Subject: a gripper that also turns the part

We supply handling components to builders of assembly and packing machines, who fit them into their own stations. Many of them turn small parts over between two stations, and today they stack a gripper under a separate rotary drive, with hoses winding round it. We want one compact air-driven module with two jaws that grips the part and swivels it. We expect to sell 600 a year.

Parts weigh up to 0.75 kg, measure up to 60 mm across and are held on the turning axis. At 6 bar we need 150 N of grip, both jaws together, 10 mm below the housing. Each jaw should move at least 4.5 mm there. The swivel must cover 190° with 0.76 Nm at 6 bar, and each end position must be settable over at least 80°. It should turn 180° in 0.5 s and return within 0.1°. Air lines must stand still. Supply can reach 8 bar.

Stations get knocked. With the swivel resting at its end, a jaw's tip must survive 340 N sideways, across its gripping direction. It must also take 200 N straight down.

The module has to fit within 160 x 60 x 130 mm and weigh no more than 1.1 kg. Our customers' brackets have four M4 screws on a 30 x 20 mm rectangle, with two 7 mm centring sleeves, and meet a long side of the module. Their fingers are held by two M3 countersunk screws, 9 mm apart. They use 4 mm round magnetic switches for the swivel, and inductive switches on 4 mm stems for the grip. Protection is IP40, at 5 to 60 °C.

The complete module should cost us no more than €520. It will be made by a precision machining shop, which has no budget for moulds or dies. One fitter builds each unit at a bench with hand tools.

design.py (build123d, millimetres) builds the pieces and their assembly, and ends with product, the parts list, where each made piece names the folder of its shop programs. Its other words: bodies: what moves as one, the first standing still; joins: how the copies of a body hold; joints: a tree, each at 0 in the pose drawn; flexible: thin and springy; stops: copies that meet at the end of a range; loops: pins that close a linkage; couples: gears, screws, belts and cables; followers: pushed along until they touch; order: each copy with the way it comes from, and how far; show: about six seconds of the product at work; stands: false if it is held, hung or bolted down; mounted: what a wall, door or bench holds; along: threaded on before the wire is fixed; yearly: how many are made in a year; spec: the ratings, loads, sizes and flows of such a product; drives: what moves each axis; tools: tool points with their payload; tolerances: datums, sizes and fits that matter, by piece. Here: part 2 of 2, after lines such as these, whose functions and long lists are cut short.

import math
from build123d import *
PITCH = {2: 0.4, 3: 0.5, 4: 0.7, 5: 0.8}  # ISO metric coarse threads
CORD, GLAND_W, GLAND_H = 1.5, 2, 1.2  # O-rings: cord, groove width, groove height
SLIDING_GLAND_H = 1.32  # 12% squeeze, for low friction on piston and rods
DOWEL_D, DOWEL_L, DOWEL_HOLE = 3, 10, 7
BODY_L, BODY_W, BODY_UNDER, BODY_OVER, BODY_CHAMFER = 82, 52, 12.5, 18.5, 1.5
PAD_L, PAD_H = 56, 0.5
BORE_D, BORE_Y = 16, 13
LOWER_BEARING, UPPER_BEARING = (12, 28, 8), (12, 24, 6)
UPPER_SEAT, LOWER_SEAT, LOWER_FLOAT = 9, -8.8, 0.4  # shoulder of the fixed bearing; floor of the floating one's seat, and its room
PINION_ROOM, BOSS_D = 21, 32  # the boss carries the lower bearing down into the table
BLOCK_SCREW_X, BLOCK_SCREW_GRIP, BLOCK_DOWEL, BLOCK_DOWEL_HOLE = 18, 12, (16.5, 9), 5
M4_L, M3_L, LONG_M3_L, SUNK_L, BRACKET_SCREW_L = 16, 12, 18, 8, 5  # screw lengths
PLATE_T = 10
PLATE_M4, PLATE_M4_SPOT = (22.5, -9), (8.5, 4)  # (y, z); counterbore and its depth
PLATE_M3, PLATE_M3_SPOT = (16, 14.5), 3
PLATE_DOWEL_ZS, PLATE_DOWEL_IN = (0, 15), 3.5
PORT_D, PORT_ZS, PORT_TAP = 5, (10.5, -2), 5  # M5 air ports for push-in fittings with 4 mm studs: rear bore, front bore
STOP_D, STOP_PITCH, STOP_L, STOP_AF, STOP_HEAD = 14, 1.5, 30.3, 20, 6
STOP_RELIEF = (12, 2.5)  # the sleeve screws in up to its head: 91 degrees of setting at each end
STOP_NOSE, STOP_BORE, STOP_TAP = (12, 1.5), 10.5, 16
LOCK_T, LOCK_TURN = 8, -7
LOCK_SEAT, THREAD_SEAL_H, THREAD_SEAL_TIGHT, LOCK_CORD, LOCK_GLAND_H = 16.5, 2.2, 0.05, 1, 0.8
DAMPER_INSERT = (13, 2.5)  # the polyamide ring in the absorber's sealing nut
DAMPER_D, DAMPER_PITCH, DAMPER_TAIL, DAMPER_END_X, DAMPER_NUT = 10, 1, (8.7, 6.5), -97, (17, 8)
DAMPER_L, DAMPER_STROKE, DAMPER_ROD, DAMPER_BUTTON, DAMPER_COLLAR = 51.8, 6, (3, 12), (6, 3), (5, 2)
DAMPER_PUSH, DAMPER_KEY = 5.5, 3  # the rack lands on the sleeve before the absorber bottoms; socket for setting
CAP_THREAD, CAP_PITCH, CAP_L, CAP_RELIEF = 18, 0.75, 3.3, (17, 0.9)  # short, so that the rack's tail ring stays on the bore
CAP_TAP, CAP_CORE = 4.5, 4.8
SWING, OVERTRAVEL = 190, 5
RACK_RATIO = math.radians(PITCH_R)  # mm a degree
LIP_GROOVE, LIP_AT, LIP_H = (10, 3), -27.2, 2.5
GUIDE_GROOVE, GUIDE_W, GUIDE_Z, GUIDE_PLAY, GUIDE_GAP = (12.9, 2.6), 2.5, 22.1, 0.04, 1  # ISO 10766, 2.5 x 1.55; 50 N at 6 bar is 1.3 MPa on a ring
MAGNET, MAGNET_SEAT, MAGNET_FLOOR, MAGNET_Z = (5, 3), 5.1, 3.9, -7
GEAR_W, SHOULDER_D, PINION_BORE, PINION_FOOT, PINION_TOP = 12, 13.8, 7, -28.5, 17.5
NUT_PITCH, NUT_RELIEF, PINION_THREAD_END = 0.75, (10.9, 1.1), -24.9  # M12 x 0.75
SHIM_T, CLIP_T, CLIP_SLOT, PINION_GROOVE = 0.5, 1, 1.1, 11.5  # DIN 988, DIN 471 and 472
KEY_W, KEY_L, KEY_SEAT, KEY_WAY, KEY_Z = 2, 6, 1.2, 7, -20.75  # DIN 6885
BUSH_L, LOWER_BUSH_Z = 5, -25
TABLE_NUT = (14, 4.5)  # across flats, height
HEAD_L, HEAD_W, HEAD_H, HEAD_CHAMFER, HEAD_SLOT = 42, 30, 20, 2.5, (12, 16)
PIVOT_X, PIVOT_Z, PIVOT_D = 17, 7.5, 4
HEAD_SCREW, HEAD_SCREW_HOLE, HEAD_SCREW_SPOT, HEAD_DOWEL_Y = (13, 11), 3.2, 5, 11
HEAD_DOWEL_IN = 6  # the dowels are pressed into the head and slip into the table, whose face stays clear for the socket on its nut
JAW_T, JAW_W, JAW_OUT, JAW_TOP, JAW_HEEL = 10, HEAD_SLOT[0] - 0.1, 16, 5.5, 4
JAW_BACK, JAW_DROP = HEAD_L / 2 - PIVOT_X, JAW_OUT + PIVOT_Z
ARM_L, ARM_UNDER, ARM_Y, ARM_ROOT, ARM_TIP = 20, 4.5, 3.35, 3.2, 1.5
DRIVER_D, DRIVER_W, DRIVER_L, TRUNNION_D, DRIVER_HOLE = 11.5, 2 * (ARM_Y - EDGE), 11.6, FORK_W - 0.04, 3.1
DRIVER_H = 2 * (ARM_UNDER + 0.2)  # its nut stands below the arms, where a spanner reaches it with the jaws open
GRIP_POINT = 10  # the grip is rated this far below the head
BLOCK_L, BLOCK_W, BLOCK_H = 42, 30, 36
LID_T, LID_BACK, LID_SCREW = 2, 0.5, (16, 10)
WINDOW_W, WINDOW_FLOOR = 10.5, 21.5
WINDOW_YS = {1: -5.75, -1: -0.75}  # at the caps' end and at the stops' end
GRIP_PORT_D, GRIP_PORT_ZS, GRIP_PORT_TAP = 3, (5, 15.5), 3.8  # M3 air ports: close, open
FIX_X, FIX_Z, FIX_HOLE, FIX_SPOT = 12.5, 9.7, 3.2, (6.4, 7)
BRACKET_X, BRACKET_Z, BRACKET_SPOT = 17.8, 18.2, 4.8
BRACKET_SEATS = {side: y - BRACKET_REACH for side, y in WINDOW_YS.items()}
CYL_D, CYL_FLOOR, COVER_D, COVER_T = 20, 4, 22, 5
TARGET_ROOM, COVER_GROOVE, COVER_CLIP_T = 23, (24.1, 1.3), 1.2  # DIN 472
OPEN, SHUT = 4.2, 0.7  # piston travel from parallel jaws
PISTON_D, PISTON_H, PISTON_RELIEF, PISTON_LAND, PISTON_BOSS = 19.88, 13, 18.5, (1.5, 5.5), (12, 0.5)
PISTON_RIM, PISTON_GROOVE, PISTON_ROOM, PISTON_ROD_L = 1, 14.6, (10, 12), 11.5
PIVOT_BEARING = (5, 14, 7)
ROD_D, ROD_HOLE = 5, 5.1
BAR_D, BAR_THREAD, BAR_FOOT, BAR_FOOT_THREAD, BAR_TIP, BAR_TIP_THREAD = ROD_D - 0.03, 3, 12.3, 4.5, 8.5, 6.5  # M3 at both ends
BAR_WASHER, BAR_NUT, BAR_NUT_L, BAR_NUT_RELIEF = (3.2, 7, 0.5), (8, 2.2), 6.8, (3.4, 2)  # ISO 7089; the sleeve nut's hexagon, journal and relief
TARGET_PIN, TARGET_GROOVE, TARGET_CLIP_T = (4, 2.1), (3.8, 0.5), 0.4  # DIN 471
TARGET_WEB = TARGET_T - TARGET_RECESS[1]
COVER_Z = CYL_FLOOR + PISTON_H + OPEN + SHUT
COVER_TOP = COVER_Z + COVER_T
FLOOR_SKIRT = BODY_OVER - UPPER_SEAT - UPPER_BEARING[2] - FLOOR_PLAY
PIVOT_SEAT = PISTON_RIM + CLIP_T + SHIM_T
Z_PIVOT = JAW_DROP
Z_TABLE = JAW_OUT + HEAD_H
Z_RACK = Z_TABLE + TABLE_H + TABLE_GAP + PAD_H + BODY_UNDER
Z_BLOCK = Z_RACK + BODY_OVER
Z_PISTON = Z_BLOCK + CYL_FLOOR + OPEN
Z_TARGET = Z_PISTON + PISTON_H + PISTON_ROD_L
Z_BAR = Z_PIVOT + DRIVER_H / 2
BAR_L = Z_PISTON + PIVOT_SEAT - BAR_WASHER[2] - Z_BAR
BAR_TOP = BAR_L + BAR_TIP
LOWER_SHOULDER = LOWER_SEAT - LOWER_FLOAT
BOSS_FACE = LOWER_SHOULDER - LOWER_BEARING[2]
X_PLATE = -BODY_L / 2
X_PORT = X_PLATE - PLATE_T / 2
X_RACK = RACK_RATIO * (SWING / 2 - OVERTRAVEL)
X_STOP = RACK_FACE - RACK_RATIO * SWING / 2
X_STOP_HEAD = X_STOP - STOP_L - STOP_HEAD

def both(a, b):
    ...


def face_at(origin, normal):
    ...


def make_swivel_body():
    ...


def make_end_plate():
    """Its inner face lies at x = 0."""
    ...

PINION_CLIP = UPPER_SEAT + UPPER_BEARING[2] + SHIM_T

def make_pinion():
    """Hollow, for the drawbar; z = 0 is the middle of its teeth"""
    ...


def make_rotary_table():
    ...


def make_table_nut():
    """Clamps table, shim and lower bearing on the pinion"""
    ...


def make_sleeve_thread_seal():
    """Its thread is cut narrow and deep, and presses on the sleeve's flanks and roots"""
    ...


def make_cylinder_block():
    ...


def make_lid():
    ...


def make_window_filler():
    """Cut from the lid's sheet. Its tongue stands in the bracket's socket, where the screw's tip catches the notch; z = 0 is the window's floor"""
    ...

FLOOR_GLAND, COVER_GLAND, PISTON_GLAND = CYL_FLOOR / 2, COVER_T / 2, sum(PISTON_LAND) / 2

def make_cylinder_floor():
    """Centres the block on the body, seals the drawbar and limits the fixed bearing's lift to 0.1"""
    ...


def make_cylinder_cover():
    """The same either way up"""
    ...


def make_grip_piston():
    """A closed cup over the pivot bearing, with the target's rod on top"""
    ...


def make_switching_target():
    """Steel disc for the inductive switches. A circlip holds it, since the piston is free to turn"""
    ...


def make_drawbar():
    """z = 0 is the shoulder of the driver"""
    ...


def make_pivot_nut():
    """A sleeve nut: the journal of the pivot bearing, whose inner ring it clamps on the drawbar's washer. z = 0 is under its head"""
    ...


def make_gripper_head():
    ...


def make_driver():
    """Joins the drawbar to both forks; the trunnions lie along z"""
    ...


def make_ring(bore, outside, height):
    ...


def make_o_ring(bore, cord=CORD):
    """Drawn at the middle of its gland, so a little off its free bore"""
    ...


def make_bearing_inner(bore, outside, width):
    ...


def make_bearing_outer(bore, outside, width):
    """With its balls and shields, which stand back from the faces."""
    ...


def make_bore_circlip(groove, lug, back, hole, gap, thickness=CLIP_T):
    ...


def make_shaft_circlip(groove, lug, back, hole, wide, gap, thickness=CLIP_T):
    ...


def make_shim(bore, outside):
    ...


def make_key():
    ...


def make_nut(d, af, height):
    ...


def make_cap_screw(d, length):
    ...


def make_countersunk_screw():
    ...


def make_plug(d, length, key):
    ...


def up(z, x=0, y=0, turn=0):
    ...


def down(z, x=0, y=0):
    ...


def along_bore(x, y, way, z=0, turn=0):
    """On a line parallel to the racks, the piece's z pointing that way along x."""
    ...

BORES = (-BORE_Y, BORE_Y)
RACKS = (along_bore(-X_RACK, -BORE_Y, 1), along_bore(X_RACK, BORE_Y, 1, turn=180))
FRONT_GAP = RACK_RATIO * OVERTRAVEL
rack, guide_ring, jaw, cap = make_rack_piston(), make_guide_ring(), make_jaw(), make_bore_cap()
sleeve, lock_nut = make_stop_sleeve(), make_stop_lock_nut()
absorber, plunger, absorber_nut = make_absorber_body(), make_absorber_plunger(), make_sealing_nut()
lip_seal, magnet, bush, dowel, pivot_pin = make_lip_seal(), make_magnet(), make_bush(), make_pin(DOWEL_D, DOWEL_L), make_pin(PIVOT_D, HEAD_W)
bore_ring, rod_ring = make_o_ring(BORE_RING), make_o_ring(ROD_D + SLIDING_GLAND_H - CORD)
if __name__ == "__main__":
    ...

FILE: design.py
    thread_seal, lock_ring, absorber_ring = make_sleeve_thread_seal(), make_o_ring(LOCK_SEAT - 2 * LOCK_CORD, LOCK_CORD), make_ring(DAMPER_D, *DAMPER_INSERT)
    m4, m3, long_m3, bracket_screw = make_cap_screw(4, M4_L), make_cap_screw(3, M3_L), make_cap_screw(3, LONG_M3_L), make_cap_screw(2, BRACKET_SCREW_L)
    sunk, small_plug, pinion_shim, filler = make_countersunk_screw(), make_plug(GRIP_PORT_D, 3, 1.5), make_shim(12, 18), make_window_filler()
    z_lower, z_upper, z_pivot_bearing = Z_RACK + BOSS_FACE, Z_RACK + UPPER_SEAT, Z_PISTON + PIVOT_SEAT
    z_cover, z_lid, x_outer = Z_BLOCK + COVER_Z, Z_BLOCK + BLOCK_H, X_PLATE - PLATE_T
    assembly = Compound(children=[
        up(Z_RACK) * make_swivel_body(),  # Swivel body-1
        up(Z_RACK, X_PLATE) * make_end_plate(),  # End plate-1
        *[along_bore(X_PLATE - GLAND_H / 2, y, 1) * bore_ring for y in BORES],  # Bore O-ring
        *[along_bore(X_PLATE - PLATE_DOWEL_IN, 0, 1, z) * dowel for z in PLATE_DOWEL_ZS],  # Dowel
        *[along_bore(x_outer + PLATE_M4_SPOT[1], y, -1, z) * m4 for y, z in both(*PLATE_M4)],  # Screw M4
        *[along_bore(x_outer + PLATE_M3_SPOT, y, -1, z) * m3 for y, z in both(*PLATE_M3)],  # Plate screw
        face_at((X_PORT, BODY_W / 2, Z_RACK + PORT_ZS[0]), (0, 1, 0)) * make_plug(PORT_D, 4, 2.5),  # Swivel port plug, thread sealant-1
        *[along_bore(BODY_L / 2, y, 1) * cap for y in BORES],  # Bore cap
        *[along_bore(X_STOP, y, -1) * sleeve for y in BORES],  # Stop sleeve
        *[along_bore(x_outer, y, -1, turn=LOCK_TURN) * lock_nut for y in BORES],  # Stop lock nut
        *[along_bore(x_outer - LOCK_GLAND_H, y, -1) * thread_seal for y in BORES],  # Sleeve thread seal
        *[along_bore(x_outer - LOCK_GLAND_H / 2, y, -1) * lock_ring for y in BORES],  # Lock nut O-ring
        *[along_bore(DAMPER_END_X, y, 1) * absorber for y in BORES],  # Shock absorber
        along_bore(X_STOP + FRONT_GAP, -BORE_Y, 1) * plunger,  # Absorber plunger-1
        along_bore(X_STOP + DAMPER_PUSH, BORE_Y, 1) * plunger,  # Absorber plunger-2
        *[along_bore(X_STOP_HEAD, y, -1) * absorber_ring for y in BORES],  # Absorber thread seal
        *[along_bore(X_STOP_HEAD, y, -1) * absorber_nut for y in BORES],  # Absorber nut
        *[place * rack for place in RACKS],  # Rack piston
        *[place * up(LIP_AT + LIP_GROOVE[1]) * lip_seal for place in RACKS],  # Piston lip seal
        *[place * up(z) * guide_ring for place in RACKS for z in (-GUIDE_Z, GUIDE_Z)],  # Guide ring
        *[place * face_at((0, -MAGNET_FLOOR, MAGNET_Z), (0, -1, 0)) * magnet for place in RACKS],  # Magnet
        up(Z_RACK) * make_pinion(),  # Pinion-1
        *[up(Z_RACK + z) * bush for z in (LOWER_BUSH_Z, PINION_TOP - BUSH_L)],  # Drawbar bush
        up(z_lower) * make_bearing_inner(*LOWER_BEARING),  # Lower bearing inner ring-1
        up(z_lower) * make_bearing_outer(*LOWER_BEARING),  # Lower bearing outer ring-1
        up(z_upper) * make_bearing_inner(*UPPER_BEARING),  # Upper bearing inner ring-1
        up(z_upper) * make_bearing_outer(*UPPER_BEARING),  # Upper bearing outer ring-1
        *[up(z) * pinion_shim for z in (z_upper + UPPER_BEARING[2], z_lower - SHIM_T)],  # Pinion shim
        up(Z_RACK + PINION_CLIP) * make_shaft_circlip(PINION_GROOVE, 3.3, 1.8, 1.7, 3.4, 3.3),  # Pinion circlip-1
        up(Z_RACK + KEY_Z, LOWER_BEARING[0] / 2 - KEY_SEAT) * make_key(),  # Key-1
        up(Z_TABLE) * make_rotary_table(),  # Rotary table-1
        down(Z_TABLE) * make_table_nut(),  # Table nut-1
        up(Z_BLOCK) * make_cylinder_block(),  # Cylinder block-1
        up(Z_BLOCK - DOWEL_HOLE + 1, *BLOCK_DOWEL) * dowel,  # Dowel-3
        *[down(Z_BLOCK - BLOCK_SCREW_GRIP, x) * long_m3 for x in (-BLOCK_SCREW_X, BLOCK_SCREW_X)],  # Block screw, thread lock
        up(Z_BLOCK) * make_cylinder_floor(),  # Cylinder floor-1
        up(z_cover) * make_cylinder_cover(),  # Cylinder cover-1
        up(Z_BLOCK + COVER_TOP) * make_bore_circlip(COVER_GROOVE[0], 4.2, 2.5, 2, 5.3, COVER_CLIP_T),  # Cover circlip-1
        up(z_cover + COVER_GLAND) * make_o_ring(COVER_D - GLAND_H - CORD),  # Cover O-ring-1
        *[up(z) * rod_ring for z in (Z_BLOCK + FLOOR_GLAND, z_cover + COVER_GLAND)],  # Rod O-ring
        up(Z_BLOCK + FLOOR_GLAND) * make_o_ring(CYL_D - GLAND_H - CORD),  # Floor O-ring-1
        up(Z_PISTON + PISTON_GLAND) * make_o_ring(CYL_D - SLIDING_GLAND_H - CORD),  # Piston O-ring-1
        *[face_at((0, BLOCK_W / 2, Z_BLOCK + z), (0, 1, 0)) * small_plug for z in GRIP_PORT_ZS],  # Grip port plug, thread sealant
        *[face_at((side * BRACKET_X, y, Z_BLOCK + BRACKET_Z), (0, -1, 0)) * bracket_screw for side, y in BRACKET_SEATS.items()],  # Bracket screw
        *[up(Z_BLOCK + WINDOW_FLOOR, side * BRACKET_X, y) * filler for side, y in WINDOW_YS.items()],  # Window filler
        up(z_lid) * make_lid(),  # Lid-1
        *[up(z_lid + LID_T - 0.04, side * LID_SCREW[0], side * LID_SCREW[1]) * sunk for side in (-1, 1)],  # Lid screw
        up(Z_PISTON) * make_grip_piston(),  # Grip piston-1
        up(Z_PISTON + PISTON_RIM) * make_bore_circlip(PISTON_GROOVE, 3.7, 1.9, 1.7, 3.9),  # Piston circlip-1
        up(z_pivot_bearing - SHIM_T) * make_shim(8, 14),  # Piston shim-1
        up(z_pivot_bearing) * make_bearing_inner(*PIVOT_BEARING),  # Pivot bearing inner ring-1
        up(z_pivot_bearing) * make_bearing_outer(*PIVOT_BEARING),  # Pivot bearing outer ring-1
        up(Z_BAR + BAR_L) * make_ring(*BAR_WASHER),  # Drawbar washer-1
        up(z_pivot_bearing + PIVOT_BEARING[2]) * make_pivot_nut(),  # Pivot nut-1
        up(Z_TARGET) * make_switching_target(),  # Switching target-1
        up(Z_TARGET + TARGET_WEB) * make_shaft_circlip(TARGET_GROOVE[0], 2.2, 0.9, 1, 1.7, 0.8, TARGET_CLIP_T),  # Target circlip-1
        up(Z_BAR, turn=90) * make_drawbar(),  # Drawbar-1
        Location((0, 0, Z_PIVOT), (90, 0, 0)) * make_driver(),  # Driver-1
        down(Z_PIVOT - DRIVER_H / 2) * make_nut(BAR_THREAD, 5.5, 2.4),  # Driver nut, thread lock-1
        up(JAW_OUT) * make_gripper_head(),  # Gripper head-1
        *[up(Z_TABLE - HEAD_DOWEL_IN, 0, y) * dowel for y in (-HEAD_DOWEL_Y, HEAD_DOWEL_Y)],  # Dowel
        *[down(JAW_OUT + HEAD_SCREW_SPOT, x, side * y) * long_m3 for x, y in both(*HEAD_SCREW) for side in (-1, 1)],  # Head screw, thread lock
        *[face_at((x, -HEAD_W / 2, Z_PIVOT), (0, 1, 0)) * pivot_pin for x in (PIVOT_X, -PIVOT_X)],  # Pivot pin
        up(Z_PIVOT, PIVOT_X) * jaw,  # Jaw-1
        up(Z_PIVOT, -PIVOT_X, turn=180) * jaw,  # Jaw-2
    ])


def copies(name, *numbers):
    return [f"{name}-{n}" for n in numbers]


def made(name, material, finish, **more):
    return {name: {"folder": name.lower().replace(" ", "_"), "material": material, "finish": finish, **more}}


def thread(male, d, pitch, start, end):
    return {"male": male, "d": d, "pitch": pitch, "from": list(start), "to": list(end)}


def z_thread(male, d, pitch, z0, z1):
    return thread(male, d, pitch, (0, 0, z0), (0, 0, z1))


def o_ring(size, cord=CORD):
    return {"bought": f"O-ring {size} x {cord}, NBR 70", "material": "rubber NBR", "finish": "black rubber"}


def put(names, way, travel):
    return {"put": names if isinstance(names, list) else [names], "from": list(way), "travel": travel}


ABOVE, BELOW, STOP_END, CAP_END, FRONT, BACK = (0, 0, 1), (0, 0, -1), (-1, 0, 0), (1, 0, 0), (0, -1, 0), (0, 1, 0)
ALUMINIUM, CASE_STEEL, FREE_STEEL = "aluminium 6061-T6", "case-hardening steel 16MnCr5", "free-cutting steel 11SMnPb30"
HARD_ANODISED, BLACKENED = "#9a956b anodised aluminium", "blackened steel"
ABSORBER = "hydraulic shock absorber M10 x 1, 6 mm stroke, 3 Nm, with return spring, for pressure chambers to 8 bar"
SEALING_NUT = "hexagon sealing nut M10 x 1 with polyamide insert, seals thread and face"
ANGULAR_BEARING = "double-row angular contact ball bearing 30/5-2Z, 5 x 14 x 7, static 950 N"
JAW_RANGE = [-math.degrees(math.atan(SHUT / PIVOT_X)), math.degrees(math.atan(OPEN / PIVOT_X))]
RACK_TRAVEL = RACK_RATIO * (SWING - OVERTRAVEL)
BAR, GRIP_FORCE, SWIVEL_TORQUE = 6, 150, 0.76
RACK_NEWTONS, RACK_FRICTION = round(BAR / 10 * math.pi / 4 * BORE_D**2), 21
GRIP_NEWTONS = round(BAR / 10 * math.pi / 4 * (CYL_D**2 - ROD_D**2))

product = {
    "name": "Pneumatic rotary gripper module",
    "yearly": 600,
    "pieces": {
        **made("Swivel body", ALUMINIUM, HARD_ANODISED, threads=[thread(False, CAP_THREAD, CAP_PITCH, (BODY_L / 2, y, 0), (BODY_L / 2 - CAP_TAP, y, 0)) for y in BORES]),
        **made("End plate", ALUMINIUM, "#26292b anodised aluminium", threads=[thread(False, STOP_D, STOP_PITCH, (-PLATE_T, y, 0), (-GLAND_H - CORD, y, 0)) for y in BORES]),
        **made("Bore cap", ALUMINIUM, "#555b5e anodised aluminium", threads=[z_thread(True, CAP_THREAD, CAP_PITCH, -CAP_L, -CAP_RELIEF[1])]),
        **made("Stop sleeve", "alloy steel 42CrMo4", BLACKENED, threads=[
            z_thread(True, STOP_D, STOP_PITCH, STOP_NOSE[1], STOP_L - STOP_RELIEF[1]), z_thread(False, DAMPER_D, DAMPER_PITCH, STOP_L + STOP_HEAD - STOP_TAP, STOP_L + STOP_HEAD)]),
        **made("Stop lock nut", FREE_STEEL, BLACKENED, threads=[z_thread(False, STOP_D, STOP_PITCH, LOCK_GLAND_H + THREAD_SEAL_H, LOCK_T)]),
        **made("Sleeve thread seal", "PTFE", "white plastic", threads=[z_thread(False, STOP_D, STOP_PITCH, 0, THREAD_SEAL_H)]),
        **made("Rack piston", "stainless steel 420", "ground steel"),
        **made("Pinion", CASE_STEEL, "ground steel", threads=[z_thread(True, LOWER_BEARING[0], NUT_PITCH, PINION_FOOT, PINION_THREAD_END)]),
        **made("Rotary table", "steel C45", BLACKENED),
        **made("Table nut", "steel C45", BLACKENED, threads=[z_thread(False, LOWER_BEARING[0], NUT_PITCH, 0, TABLE_NUT[1])]),
        **made("Cylinder block", ALUMINIUM, HARD_ANODISED),
        **made("Lid", ALUMINIUM, HARD_ANODISED),
        **made("Window filler", ALUMINIUM, HARD_ANODISED),
        **made("Cylinder floor", ALUMINIUM, "aluminium"),
        **made("Cylinder cover", ALUMINIUM, "aluminium"),
        **made("Grip piston", ALUMINIUM, HARD_ANODISED),
        **made("Switching target", FREE_STEEL, BLACKENED),
        **made("Drawbar", "stainless steel 420", "ground steel", threads=[
            z_thread(True, BAR_THREAD, PITCH[BAR_THREAD], *ends) for ends in ((-BAR_FOOT, BAR_FOOT_THREAD - BAR_FOOT), (BAR_TOP - BAR_TIP_THREAD, BAR_TOP))]),
        **made("Pivot nut", FREE_STEEL, BLACKENED, threads=[z_thread(False, BAR_THREAD, PITCH[BAR_THREAD], BAR_NUT_RELIEF[1] - BAR_NUT_L, BAR_NUT[1])]),
        **made("Driver", CASE_STEEL, "ground steel"),
        **made("Gripper head", ALUMINIUM, HARD_ANODISED),
        **made("Jaw", CASE_STEEL, BLACKENED),
        "Shock absorber": {"bought": ABSORBER, "material": "steel", "finish": BLACKENED, "grams": 22, "threads": [z_thread(True, DAMPER_D, DAMPER_PITCH, DAMPER_TAIL[1], DAMPER_L)]},
        "Absorber plunger": {"bought": ABSORBER, "material": "steel", "finish": "ground steel", "grams": 2},
        "Absorber nut": {"bought": SEALING_NUT, "material": "steel", "finish": BLACKENED, "grams": 9.5, "threads": [z_thread(False, DAMPER_D, DAMPER_PITCH, DAMPER_INSERT[1], DAMPER_NUT[1])]},
        "Absorber thread seal": {"bought": SEALING_NUT, "material": "PA6", "finish": "blue plastic", "grams": 0.2, "threads": [z_thread(False, DAMPER_D, DAMPER_PITCH, 0, DAMPER_INSERT[1])]},
        "Piston lip seal": {"bought": "pneumatic piston lip seal 16 x 10 x 2.5, NBR", "material": "rubber NBR", "finish": "black rubber"},
        "Guide ring": {"bought": "split piston guide ring ISO 10766, 16 x 12.9 x 2.5, carbon-filled PTFE", "material": "PTFE", "finish": "dark grey plastic", "flexible": True, "grams": 0.35},
        "Bore O-ring": o_ring(17), "Floor O-ring": o_ring(17), "Piston O-ring": o_ring(17), "Cover O-ring": o_ring(19), "Rod O-ring": o_ring(5),
        "Lock nut O-ring": o_ring(LOCK_SEAT - 2 * LOCK_CORD, LOCK_CORD),
        "Magnet": {"bought": "MAGNET 5x3"},
        "Lower bearing inner ring": {"bought": "BEARING 6001"}, "Lower bearing outer ring": {"bought": "BEARING 6001"},
        "Upper bearing inner ring": {"bought": "BEARING 6901"}, "Upper bearing outer ring": {"bought": "BEARING 6901"},
        "Pivot bearing inner ring": {"bought": ANGULAR_BEARING, "material": "bearing steel 100Cr6", "finish": "ground steel", "grams": 1.5},
        "Pivot bearing outer ring": {"bought": ANGULAR_BEARING, "material": "bearing steel 100Cr6", "finish": "ground steel", "grams": 4.5},
        "Drawbar bush": {"bought": "wrapped composite bush 5 x 7 x 5", "material": "mild steel strip with sintered bronze and PTFE lining", "finish": "tin-plated steel", "grams": 0.71},
        "Pinion shim": {"bought": "shim ring 12 x 18 x 0.5, steel, DIN 988", "material": "steel strip, cold rolled", "finish": "steel", "grams": 0.555},
        "Piston shim": {"bought": "shim ring 8 x 14 x 0.5, steel, DIN 988", "material": "steel strip, cold rolled", "finish": "steel", "grams": 0.41},
        "Pinion circlip": {"bought": "shaft circlip DIN 471 12 x 1, groove 11.5 x 1.1", "material": "spring steel", "finish": "blackened spring steel", "flexible": True, "grams": 0.496},
        "Cover circlip": {"bought": "bore circlip DIN 472 23 x 1.2, groove 24.1 x 1.3", "material": "spring steel", "finish": "blackened spring steel", "flexible": True, "grams": 1.34},
        "Piston circlip": {"bought": "bore circlip DIN 472 14 x 1, groove 14.6 x 1.1", "material": "spring steel", "finish": "blackened spring steel", "flexible": True, "grams": 0.52},
        "Target circlip": {"bought": "shaft circlip DIN 471 4 x 0.4, groove 3.8 x 0.5", "material": "spring steel", "finish": "blackened spring steel", "flexible": True, "grams": 0.043},
        "Key": {"bought": "parallel key DIN6885 A 2 x 2 x 6, steel C45", "material": "steel C45", "finish": "steel", "grams": 0.17},
        "Dowel": {"bought": "hardened dowel pin 3 m6 x 10, steel, ISO 8734", "material": "hardened steel, 60 HRC", "finish": "ground steel", "grams": 0.55},
        "Pivot pin": {"bought": "hardened dowel pin 4 m6 x 30, steel, ISO 8734", "material": "hardened steel, 60 HRC", "finish": "ground steel", "grams": 2.96},
        "Screw M4": {"bought": f"ISO4762 M4x{M4_L}", "finish": "zinc steel"},
        "Plate screw": {"bought": f"ISO4762 M3x{M3_L}", "finish": "zinc steel"},
        "Head screw, thread lock": {"bought": f"ISO4762 M3x{LONG_M3_L}", "finish": BLACKENED},
        "Block screw, thread lock": {"bought": f"ISO4762 M3x{LONG_M3_L}", "finish": BLACKENED},
        "Bracket screw": {"bought": f"ISO4762 M2x{BRACKET_SCREW_L}", "finish": "zinc steel"},
        "Lid screw": {"bought": f"ISO10642 M3x{SUNK_L}", "finish": "zinc steel"},
        "Swivel port plug, thread sealant": {"bought": "ISO4026 M5x4"},
        "Grip port plug, thread sealant": {"bought": "ISO4026 M3x3"},
        "Drawbar washer": {"bought": "ISO7089 M3"},  # 300 HV
        "Driver nut, thread lock": {"bought": "ISO4032 M3"},
    },
    "bodies": {
        "frame": ["Swivel body-1"],
        "head": ["Pinion-1", "Rotary table-1", "Table nut-1", "Key-1", *copies("Pinion shim", 1, 2), "Pinion circlip-1", "Lower bearing inner ring-1", "Upper bearing inner ring-1", "Gripper head-1",
                 *copies("Drawbar bush", 1, 2), *copies("Dowel", 4, 5), *copies("Head screw, thread lock", 1, 2, 3, 4), *copies("Pivot pin", 1, 2)],
        "front rack": ["Rack piston-1", "Piston lip seal-1", "Magnet-1", *copies("Guide ring", 1, 2)],
        "rear rack": ["Rack piston-2", "Piston lip seal-2", "Magnet-2", *copies("Guide ring", 3, 4)],
        "front plunger": ["Absorber plunger-1"],
        "rear plunger": ["Absorber plunger-2"],
        "piston": ["Grip piston-1", "Piston O-ring-1", "Piston circlip-1", "Piston shim-1", "Pivot bearing outer ring-1", "Switching target-1", "Target circlip-1"],
        "drawbar": ["Drawbar-1", "Drawbar washer-1", "Pivot bearing inner ring-1", "Pivot nut-1", "Driver-1", "Driver nut, thread lock-1"],
        "right jaw": ["Jaw-1"],
        "left jaw": ["Jaw-2"],
    },
    "joins": [
        *[[dowel, "Swivel body-1", "press"] for dowel in copies("Dowel", 1, 2, 3)],
        *[[dowel, "Gripper head-1", "press"] for dowel in copies("Dowel", 4, 5)],
        *[[pin, "Gripper head-1", "press"] for pin in copies("Pivot pin", 1, 2)],
        *[[part, "Pinion-1", "press"] for part in (*copies("Drawbar bush", 1, 2), "Lower bearing inner ring-1", "Upper bearing inner ring-1")],
        *[[f"Sleeve thread seal-{n}", f"Stop lock nut-{n}", "press"] for n in (1, 2)],
        *[[f"Magnet-{n}", f"Rack piston-{n}", "glue"] for n in (1, 2)],
    ],
    "joints": [
        {"name": "swivel", "type": "hinge", "on": "frame", "moves": "head", "at": [0, 0, Z_RACK], "axis": [0, 0, 1], "range": [-OVERTRAVEL, SWING - OVERTRAVEL]},
        {"name": "front rack", "type": "slide", "on": "frame", "moves": "front rack", "at": [-X_RACK, -BORE_Y, Z_RACK], "axis": [1, 0, 0], "range": [-FRONT_GAP, RACK_TRAVEL]},
        {"name": "rear rack", "type": "slide", "on": "frame", "moves": "rear rack", "at": [X_RACK, BORE_Y, Z_RACK], "axis": [1, 0, 0], "range": [-RACK_TRAVEL, FRONT_GAP]},
        {"name": "front absorber", "type": "slide", "on": "frame", "moves": "front plunger", "at": [X_STOP, -BORE_Y, Z_RACK], "axis": [1, 0, 0], "range": [DAMPER_PUSH - DAMPER_STROKE - FRONT_GAP, DAMPER_PUSH - FRONT_GAP]},
        {"name": "rear absorber", "type": "slide", "on": "frame", "moves": "rear plunger", "at": [X_STOP, BORE_Y, Z_RACK], "axis": [1, 0, 0], "range": [-DAMPER_STROKE, 0]},
        {"name": "grip", "type": "slide", "on": "frame", "moves": "piston", "at": [0, 0, Z_PISTON + PISTON_GLAND], "axis": [0, 0, -1], "range": [-SHUT, OPEN]},
        {"name": "drawbar", "type": "slide", "on": "head", "moves": "drawbar", "at": [0, 0, Z_RACK], "axis": [0, 0, -1], "range": [-SHUT, OPEN]},
        {"name": "right jaw", "type": "hinge", "on": "head", "moves": "right jaw", "at": [PIVOT_X, 0, Z_PIVOT], "axis": [0, -1, 0], "range": JAW_RANGE},
        {"name": "left jaw", "type": "hinge", "on": "head", "moves": "left jaw", "at": [-PIVOT_X, 0, Z_PIVOT], "axis": [0, 1, 0], "range": JAW_RANGE},
    ],
    "loops": [
        {"between": ["piston", "drawbar"], "at": [0, 0, Z_PISTON + PIVOT_SEAT + PIVOT_BEARING[2] / 2], "axis": [0, 0, 1]},
        {"between": ["right jaw", "drawbar"], "type": "slot", "at": [0, (ARM_Y + DRIVER_L / 2) / 2, Z_PIVOT], "axis": [0, 1, 0], "along": [1, 0, 0]},
        {"between": ["left jaw", "drawbar"], "type": "slot", "at": [0, -(ARM_Y + DRIVER_L / 2) / 2, Z_PIVOT], "axis": [0, 1, 0], "along": [1, 0, 0]},
    ],
    "couples": [
        {"follows": "swivel", "drive": "front rack", "ratio": 1 / RACK_RATIO, "between": ["Pinion-1", "Rack piston-1"]},
        {"follows": "rear rack", "drive": "swivel", "ratio": -RACK_RATIO, "between": ["Rack piston-2", "Pinion-1"]},
    ],
    "followers": [
        {"joint": "front absorber", "between": ["Absorber plunger-1", "Rack piston-1"], "toward": 1},
        {"joint": "rear absorber", "between": ["Absorber plunger-2", "Rack piston-2"], "toward": 1},
    ],
    # Each sleeve screws in 12.8 mm and is locked by its nut; both stand fixed at the full swing
    "stops": [
        {"joint": "front rack", "at": -FRONT_GAP, "between": ["Rack piston-1", "Stop sleeve-1"]},
        {"joint": "front rack", "at": RACK_TRAVEL, "between": ["Rack piston-2", "Stop sleeve-2"]},
        {"joint": "grip", "at": -SHUT, "between": ["Grip piston-1", "Cylinder cover-1"]},
        {"joint": "grip", "at": OPEN, "between": ["Grip piston-1", "Cylinder floor-1"]},
    ],
    # Supply: air at 6 bar from the host's two 5/2 valves. The module has no electrics; switches are sold separately.
    # Swivel: lower M5 port to the front rack, upper M5 port to the rear rack. Of 121 N, the two lip seals take 10 N, the guide rings 6 N,
    # and teeth, bearings and the drawbar's seal 5 N: 100 N on the 8 mm pitch radius give 0.80 Nm.
    # Grip: lower M3 port closes, upper M3 port opens; 177 N, about 160 N after the seals' friction, gives 152 N and 5.1 mm a jaw at the rating point.
    "drives": [
        {"joint": "front rack", "by": ["Swivel body-1", "Rack piston-1"], "rated": RACK_NEWTONS - RACK_FRICTION, "peak": round((RACK_NEWTONS - RACK_FRICTION) * 8 / BAR), "speed": 63, "brake": False},
        {"joint": "grip", "by": ["Cylinder block-1", "Grip piston-1"], "rated": GRIP_NEWTONS, "peak": round(GRIP_NEWTONS * 8 / BAR), "speed": 165, "brake": False},
    ],
    "tools": [{"on": "Gripper head-1", "at": [0, 0, JAW_OUT - GRIP_POINT], "payload_kg": 0.75}],
    "order": [
        put("Swivel body-1", ABOVE, 40),
        put(copies("Dowel", 1, 2), STOP_END, 15),
        put("Dowel-3", ABOVE, 15),
        *[step for n, side in ((1, FRONT), (2, BACK)) for step in (
            {"group": f"rack {n}", "steps": [put(f"Rack piston-{n}", ABOVE, 20), put(f"Guide ring-{2 * n - 1}", STOP_END, 12), put(f"Guide ring-{2 * n}", CAP_END, 12),
                                             put(f"Piston lip seal-{n}", STOP_END, 12), put(f"Magnet-{n}", side, 10)]},
            put(f"@rack {n}", STOP_END, 85))],
        {"group": "pinion", "steps": [put("Pinion-1", ABOVE, 20), put("Drawbar bush-1", BELOW, 12), put("Drawbar bush-2", ABOVE, 12),
                                      put(["Lower bearing inner ring-1", "Lower bearing outer ring-1"], BELOW, 25), put("Pinion shim-2", BELOW, 20), put("Key-1", CAP_END, 10)]},
        put("@pinion", BELOW, 45),
        put(["Upper bearing inner ring-1", "Upper bearing outer ring-1"], ABOVE, 20),
        put("Pinion shim-1", ABOVE, 15),  # chosen in steps of 0.1 to take out the end play
        put("Pinion circlip-1", ABOVE, 15),
        {"group": "floor", "steps": [put("Cylinder floor-1", ABOVE, 10), put("Rod O-ring-1", ABOVE, 10), put("Floor O-ring-1", ABOVE, 10)]},
        put("@floor", ABOVE, 20),
        put("Cylinder block-1", ABOVE, 25),
        put(copies("Block screw, thread lock", 1, 2), BELOW, 45),
        put("Rotary table-1", BELOW, 25),
        put("Table nut-1", BELOW, 15),  # 8 Nm by a socket, with thread lock, against a strap wrench on the table's rim
        {"group": "piston", "steps": [put("Drawbar-1", ABOVE, 10), put("Drawbar washer-1", ABOVE, 15), put(["Pivot bearing inner ring-1", "Pivot bearing outer ring-1"], ABOVE, 15),
                                      put("Pivot nut-1", ABOVE, 15),  # 0.5 Nm, with thread lock, the flats in the vise
                                      put("Grip piston-1", ABOVE, 20), put("Piston shim-1", BELOW, 80),  # chosen in steps of 0.1 to take out the end play
                                      put("Piston circlip-1", BELOW, 80), put("Piston O-ring-1", ABOVE, 25)]},
        put("@piston", ABOVE, 105),
        {"group": "cover", "steps": [put("Cylinder cover-1", ABOVE, 10), put("Rod O-ring-2", ABOVE, 10), put("Cover O-ring-1", ABOVE, 10)]},
        put("@cover", ABOVE, 25),  # with its O-rings greased
        put("Cover circlip-1", ABOVE, 20),
        put("Switching target-1", ABOVE, 15),
        put("Target circlip-1", ABOVE, 15),
        put(copies("Window filler", 1, 2), ABOVE, 25),
        put("Lid-1", ABOVE, 15),
        put(copies("Lid screw", 1, 2), ABOVE, 15),
        # The head is built on the bench, and goes on and off whole. With the driver's nut off, the piston lifts out at the top.
        {"group": "head", "steps": [put("Gripper head-1", BELOW, 10), put(copies("Dowel", 4, 5), ABOVE, 15), put("Jaw-1", CAP_END, 30), put("Driver-1", STOP_END, 30), put("Jaw-2", STOP_END, 30),
                                    put(copies("Pivot pin", 1, 2), BACK, 35)]},
        put("@head", BELOW, 30),
        put(copies("Head screw, thread lock", 1, 2, 3, 4), BELOW, 30),
        put("Driver nut, thread lock-1", BELOW, 10),  # 0.5 Nm by a spanner, with the jaws open, against a screwdriver in the drawbar's slot
        {"group": "end plate", "steps": [put("End plate-1", STOP_END, 10), put(copies("Bore O-ring", 1, 2), CAP_END, 10), put("Swivel port plug, thread sealant-1", BACK, 10)]},
        put("@end plate", STOP_END, 20),
        put([*copies("Screw M4", 1, 2), *copies("Plate screw", 1, 2)], STOP_END, 25),
        *[step for n in (1, 2) for step in (
            {"group": f"stop {n}", "steps": [put(f"Stop sleeve-{n}", STOP_END, 10), put(f"Stop lock nut-{n}", CAP_END, 25), put(f"Sleeve thread seal-{n}", CAP_END, 20),
                                             put(f"Lock nut O-ring-{n}", CAP_END, 20)]},
            put(f"@stop {n}", STOP_END, 20),
            put([f"Shock absorber-{n}", f"Absorber plunger-{n}"], STOP_END, 50),
            put([f"Absorber nut-{n}", f"Absorber thread seal-{n}"], STOP_END, 25))],
        put(copies("Bore cap", 1, 2), CAP_END, 15),  # with thread lock; no pressure stands behind them
        put(copies("Grip port plug, thread sealant", 1, 2), BACK, 10),
        put(copies("Bracket screw", 1, 2), FRONT, 20),
    ],
    "show": [
        {"move": {"grip": OPEN}, "seconds": 0.6},
        {"move": {"grip": -SHUT}, "seconds": 0.6},
        {"move": {"front rack": 180 * RACK_RATIO}, "seconds": 1.7},
        {"move": {"grip": OPEN}, "seconds": 0.6},
        {"move": {"front rack": 0}, "seconds": 1.7},
        {"move": {"grip": 0}, "seconds": 0.6},
    ],
    # The cylinders and the piston's rod are toleranced as finished: after the hard coat and the polish.
    "tolerances": {
        "Swivel body": {"general": "ISO 2768-mK", "datums": [[BLOCK_SCREW_X, BORE_Y, BODY_OVER], [UPPER_BEARING[1] / 2, 0, UPPER_SEAT + 3]], "features": [
            {"at": [UPPER_BEARING[1] / 2, 0, UPPER_SEAT + 3], "size": "H7", "ra": 0.8},
            {"at": [0, LOWER_BEARING[1] / 2, LOWER_SHOULDER - 2], "size": "H7", "position": 0.03, "ra": 0.8},
            {"at": [(PINION_ROOM + UPPER_BEARING[1]) / 4, 0, UPPER_SEAT], "place": 0.02},
            *[{"at": [-PAD_L / 2, y, BORE_D / 2], "size": "H8", "ra": 0.4} for y in BORES]]},
        "Cylinder block": {"general": "ISO 2768-mK", "datums": [[0, BLOCK_W / 2 - 2, 0], [CYL_D / 2, 0, FIX_Z]], "features": [{"at": [CYL_D / 2, 0, FIX_Z], "size": "H7", "ra": 0.4}]},
        "Pinion": {"general": "ISO 2768-fH", "features": [{"at": [0, LOWER_BEARING[0] / 2, z], "size": "js5", "ra": 0.4} for z in (LOWER_SHOULDER - 2, UPPER_SEAT + 3)]},
        "Rack piston": {"general": "ISO 2768-fH", "features": [{"at": [GUIDE_GROOVE[0] / 2, 0, z], "size": "h8"} for z in (-GUIDE_Z, GUIDE_Z)]},
        "End plate": {"general": "ISO 2768-fH"},
        "Stop lock nut": {"general": "ISO 2768-fH", "features": [{"at": [(STOP_D + LOCK_SEAT) / 4, 0, LOCK_GLAND_H + THREAD_SEAL_H], "place": 0.03}]},
        "Sleeve thread seal": {"general": "ISO 2768-fH"},
        "Grip piston": {"general": "ISO 2768-fH", "features": [{"at": [ROD_D / 2, 0, PISTON_H + PISTON_ROD_L / 2], "size": "h8", "ra": 0.4}]},
        "Cylinder floor": {"general": "ISO 2768-fH", "features": [{"at": [UPPER_BEARING[1] / 2 - 1, 0, -FLOOR_SKIRT], "place": 0.03}]},
    },
    "stands": False,
    "mounted": ["Swivel body-1"],

    "spec": {
        "size": [144, 52, 116.5], "grams": 930, "ip": 40, "celsius": [5, 60],
        "work": [{"drive": "grip", "by": "fluid", "out": "right jaw", "travel": 16, "newtons": GRIP_FORCE * (GRIP_POINT + PIVOT_Z), "rated": GRIP_NEWTONS},
                 {"drive": "front rack", "by": "fluid", "out": "swivel", "travel": SWING, "newtons": 1000 * SWIVEL_TORQUE, "rated": RACK_NEWTONS}],
        "loads": [{"joint": "swivel", "newton_metres": SWIVEL_TORQUE}, {"in": "Swivel body-1", "bar": 8}, {"in": "Cylinder block-1", "bar": 8},
                  {"on": "Jaw-1", "newtons": GRIP_FORCE / 2, "way": [1, 0, 0], "at": [HEAD_L / 2 - JAW_T, 0, JAW_OUT - GRIP_POINT]},
                  {"on": "Jaw-2", "newtons": 200, "way": [0, 0, -1], "at": [-PIVOT_X, 0, 0]},
                  # 8 Nm across the jaw, a static rating with the swivel on its stop. Away from the stop the swivel holds what the air gives it,
                  # and so do the jaws about their pins, 2 Nm each at 8 bar; then they give way.
                  {"on": "Jaw-1", "newtons": round(8000 / JAW_DROP), "way": [0, 1, 0], "at": [PIVOT_X, -JAW_W / 2, 0]}],
        "flows": [
            {"of": "air", "bar": BAR, "in": [X_PORT, 1 - BODY_W / 2, Z_RACK + PORT_ZS[1]], "out": [X_STOP - 2, -BORE_Y, Z_RACK + 4], "bore": 1},
            {"of": "air", "bar": BAR, "in": [X_PORT, 1 - BODY_W / 2, Z_RACK + PORT_ZS[0]], "out": [X_STOP + 2 * DAMPER_STROKE, BORE_Y, Z_RACK], "bore": 1},
            {"of": "air", "bar": BAR, "in": [0, 1 - BLOCK_W / 2, Z_BLOCK + GRIP_PORT_ZS[0]], "out": [0, -ROD_D, Z_BLOCK + CYL_FLOOR + OPEN / 2], "bore": 1},
            {"of": "air", "bar": BAR, "in": [0, 1 - BLOCK_W / 2, Z_BLOCK + GRIP_PORT_ZS[1]], "out": [0, 2 - CYL_D / 2, Z_PISTON + PISTON_H], "bore": 0.7},
        ],
    },
}
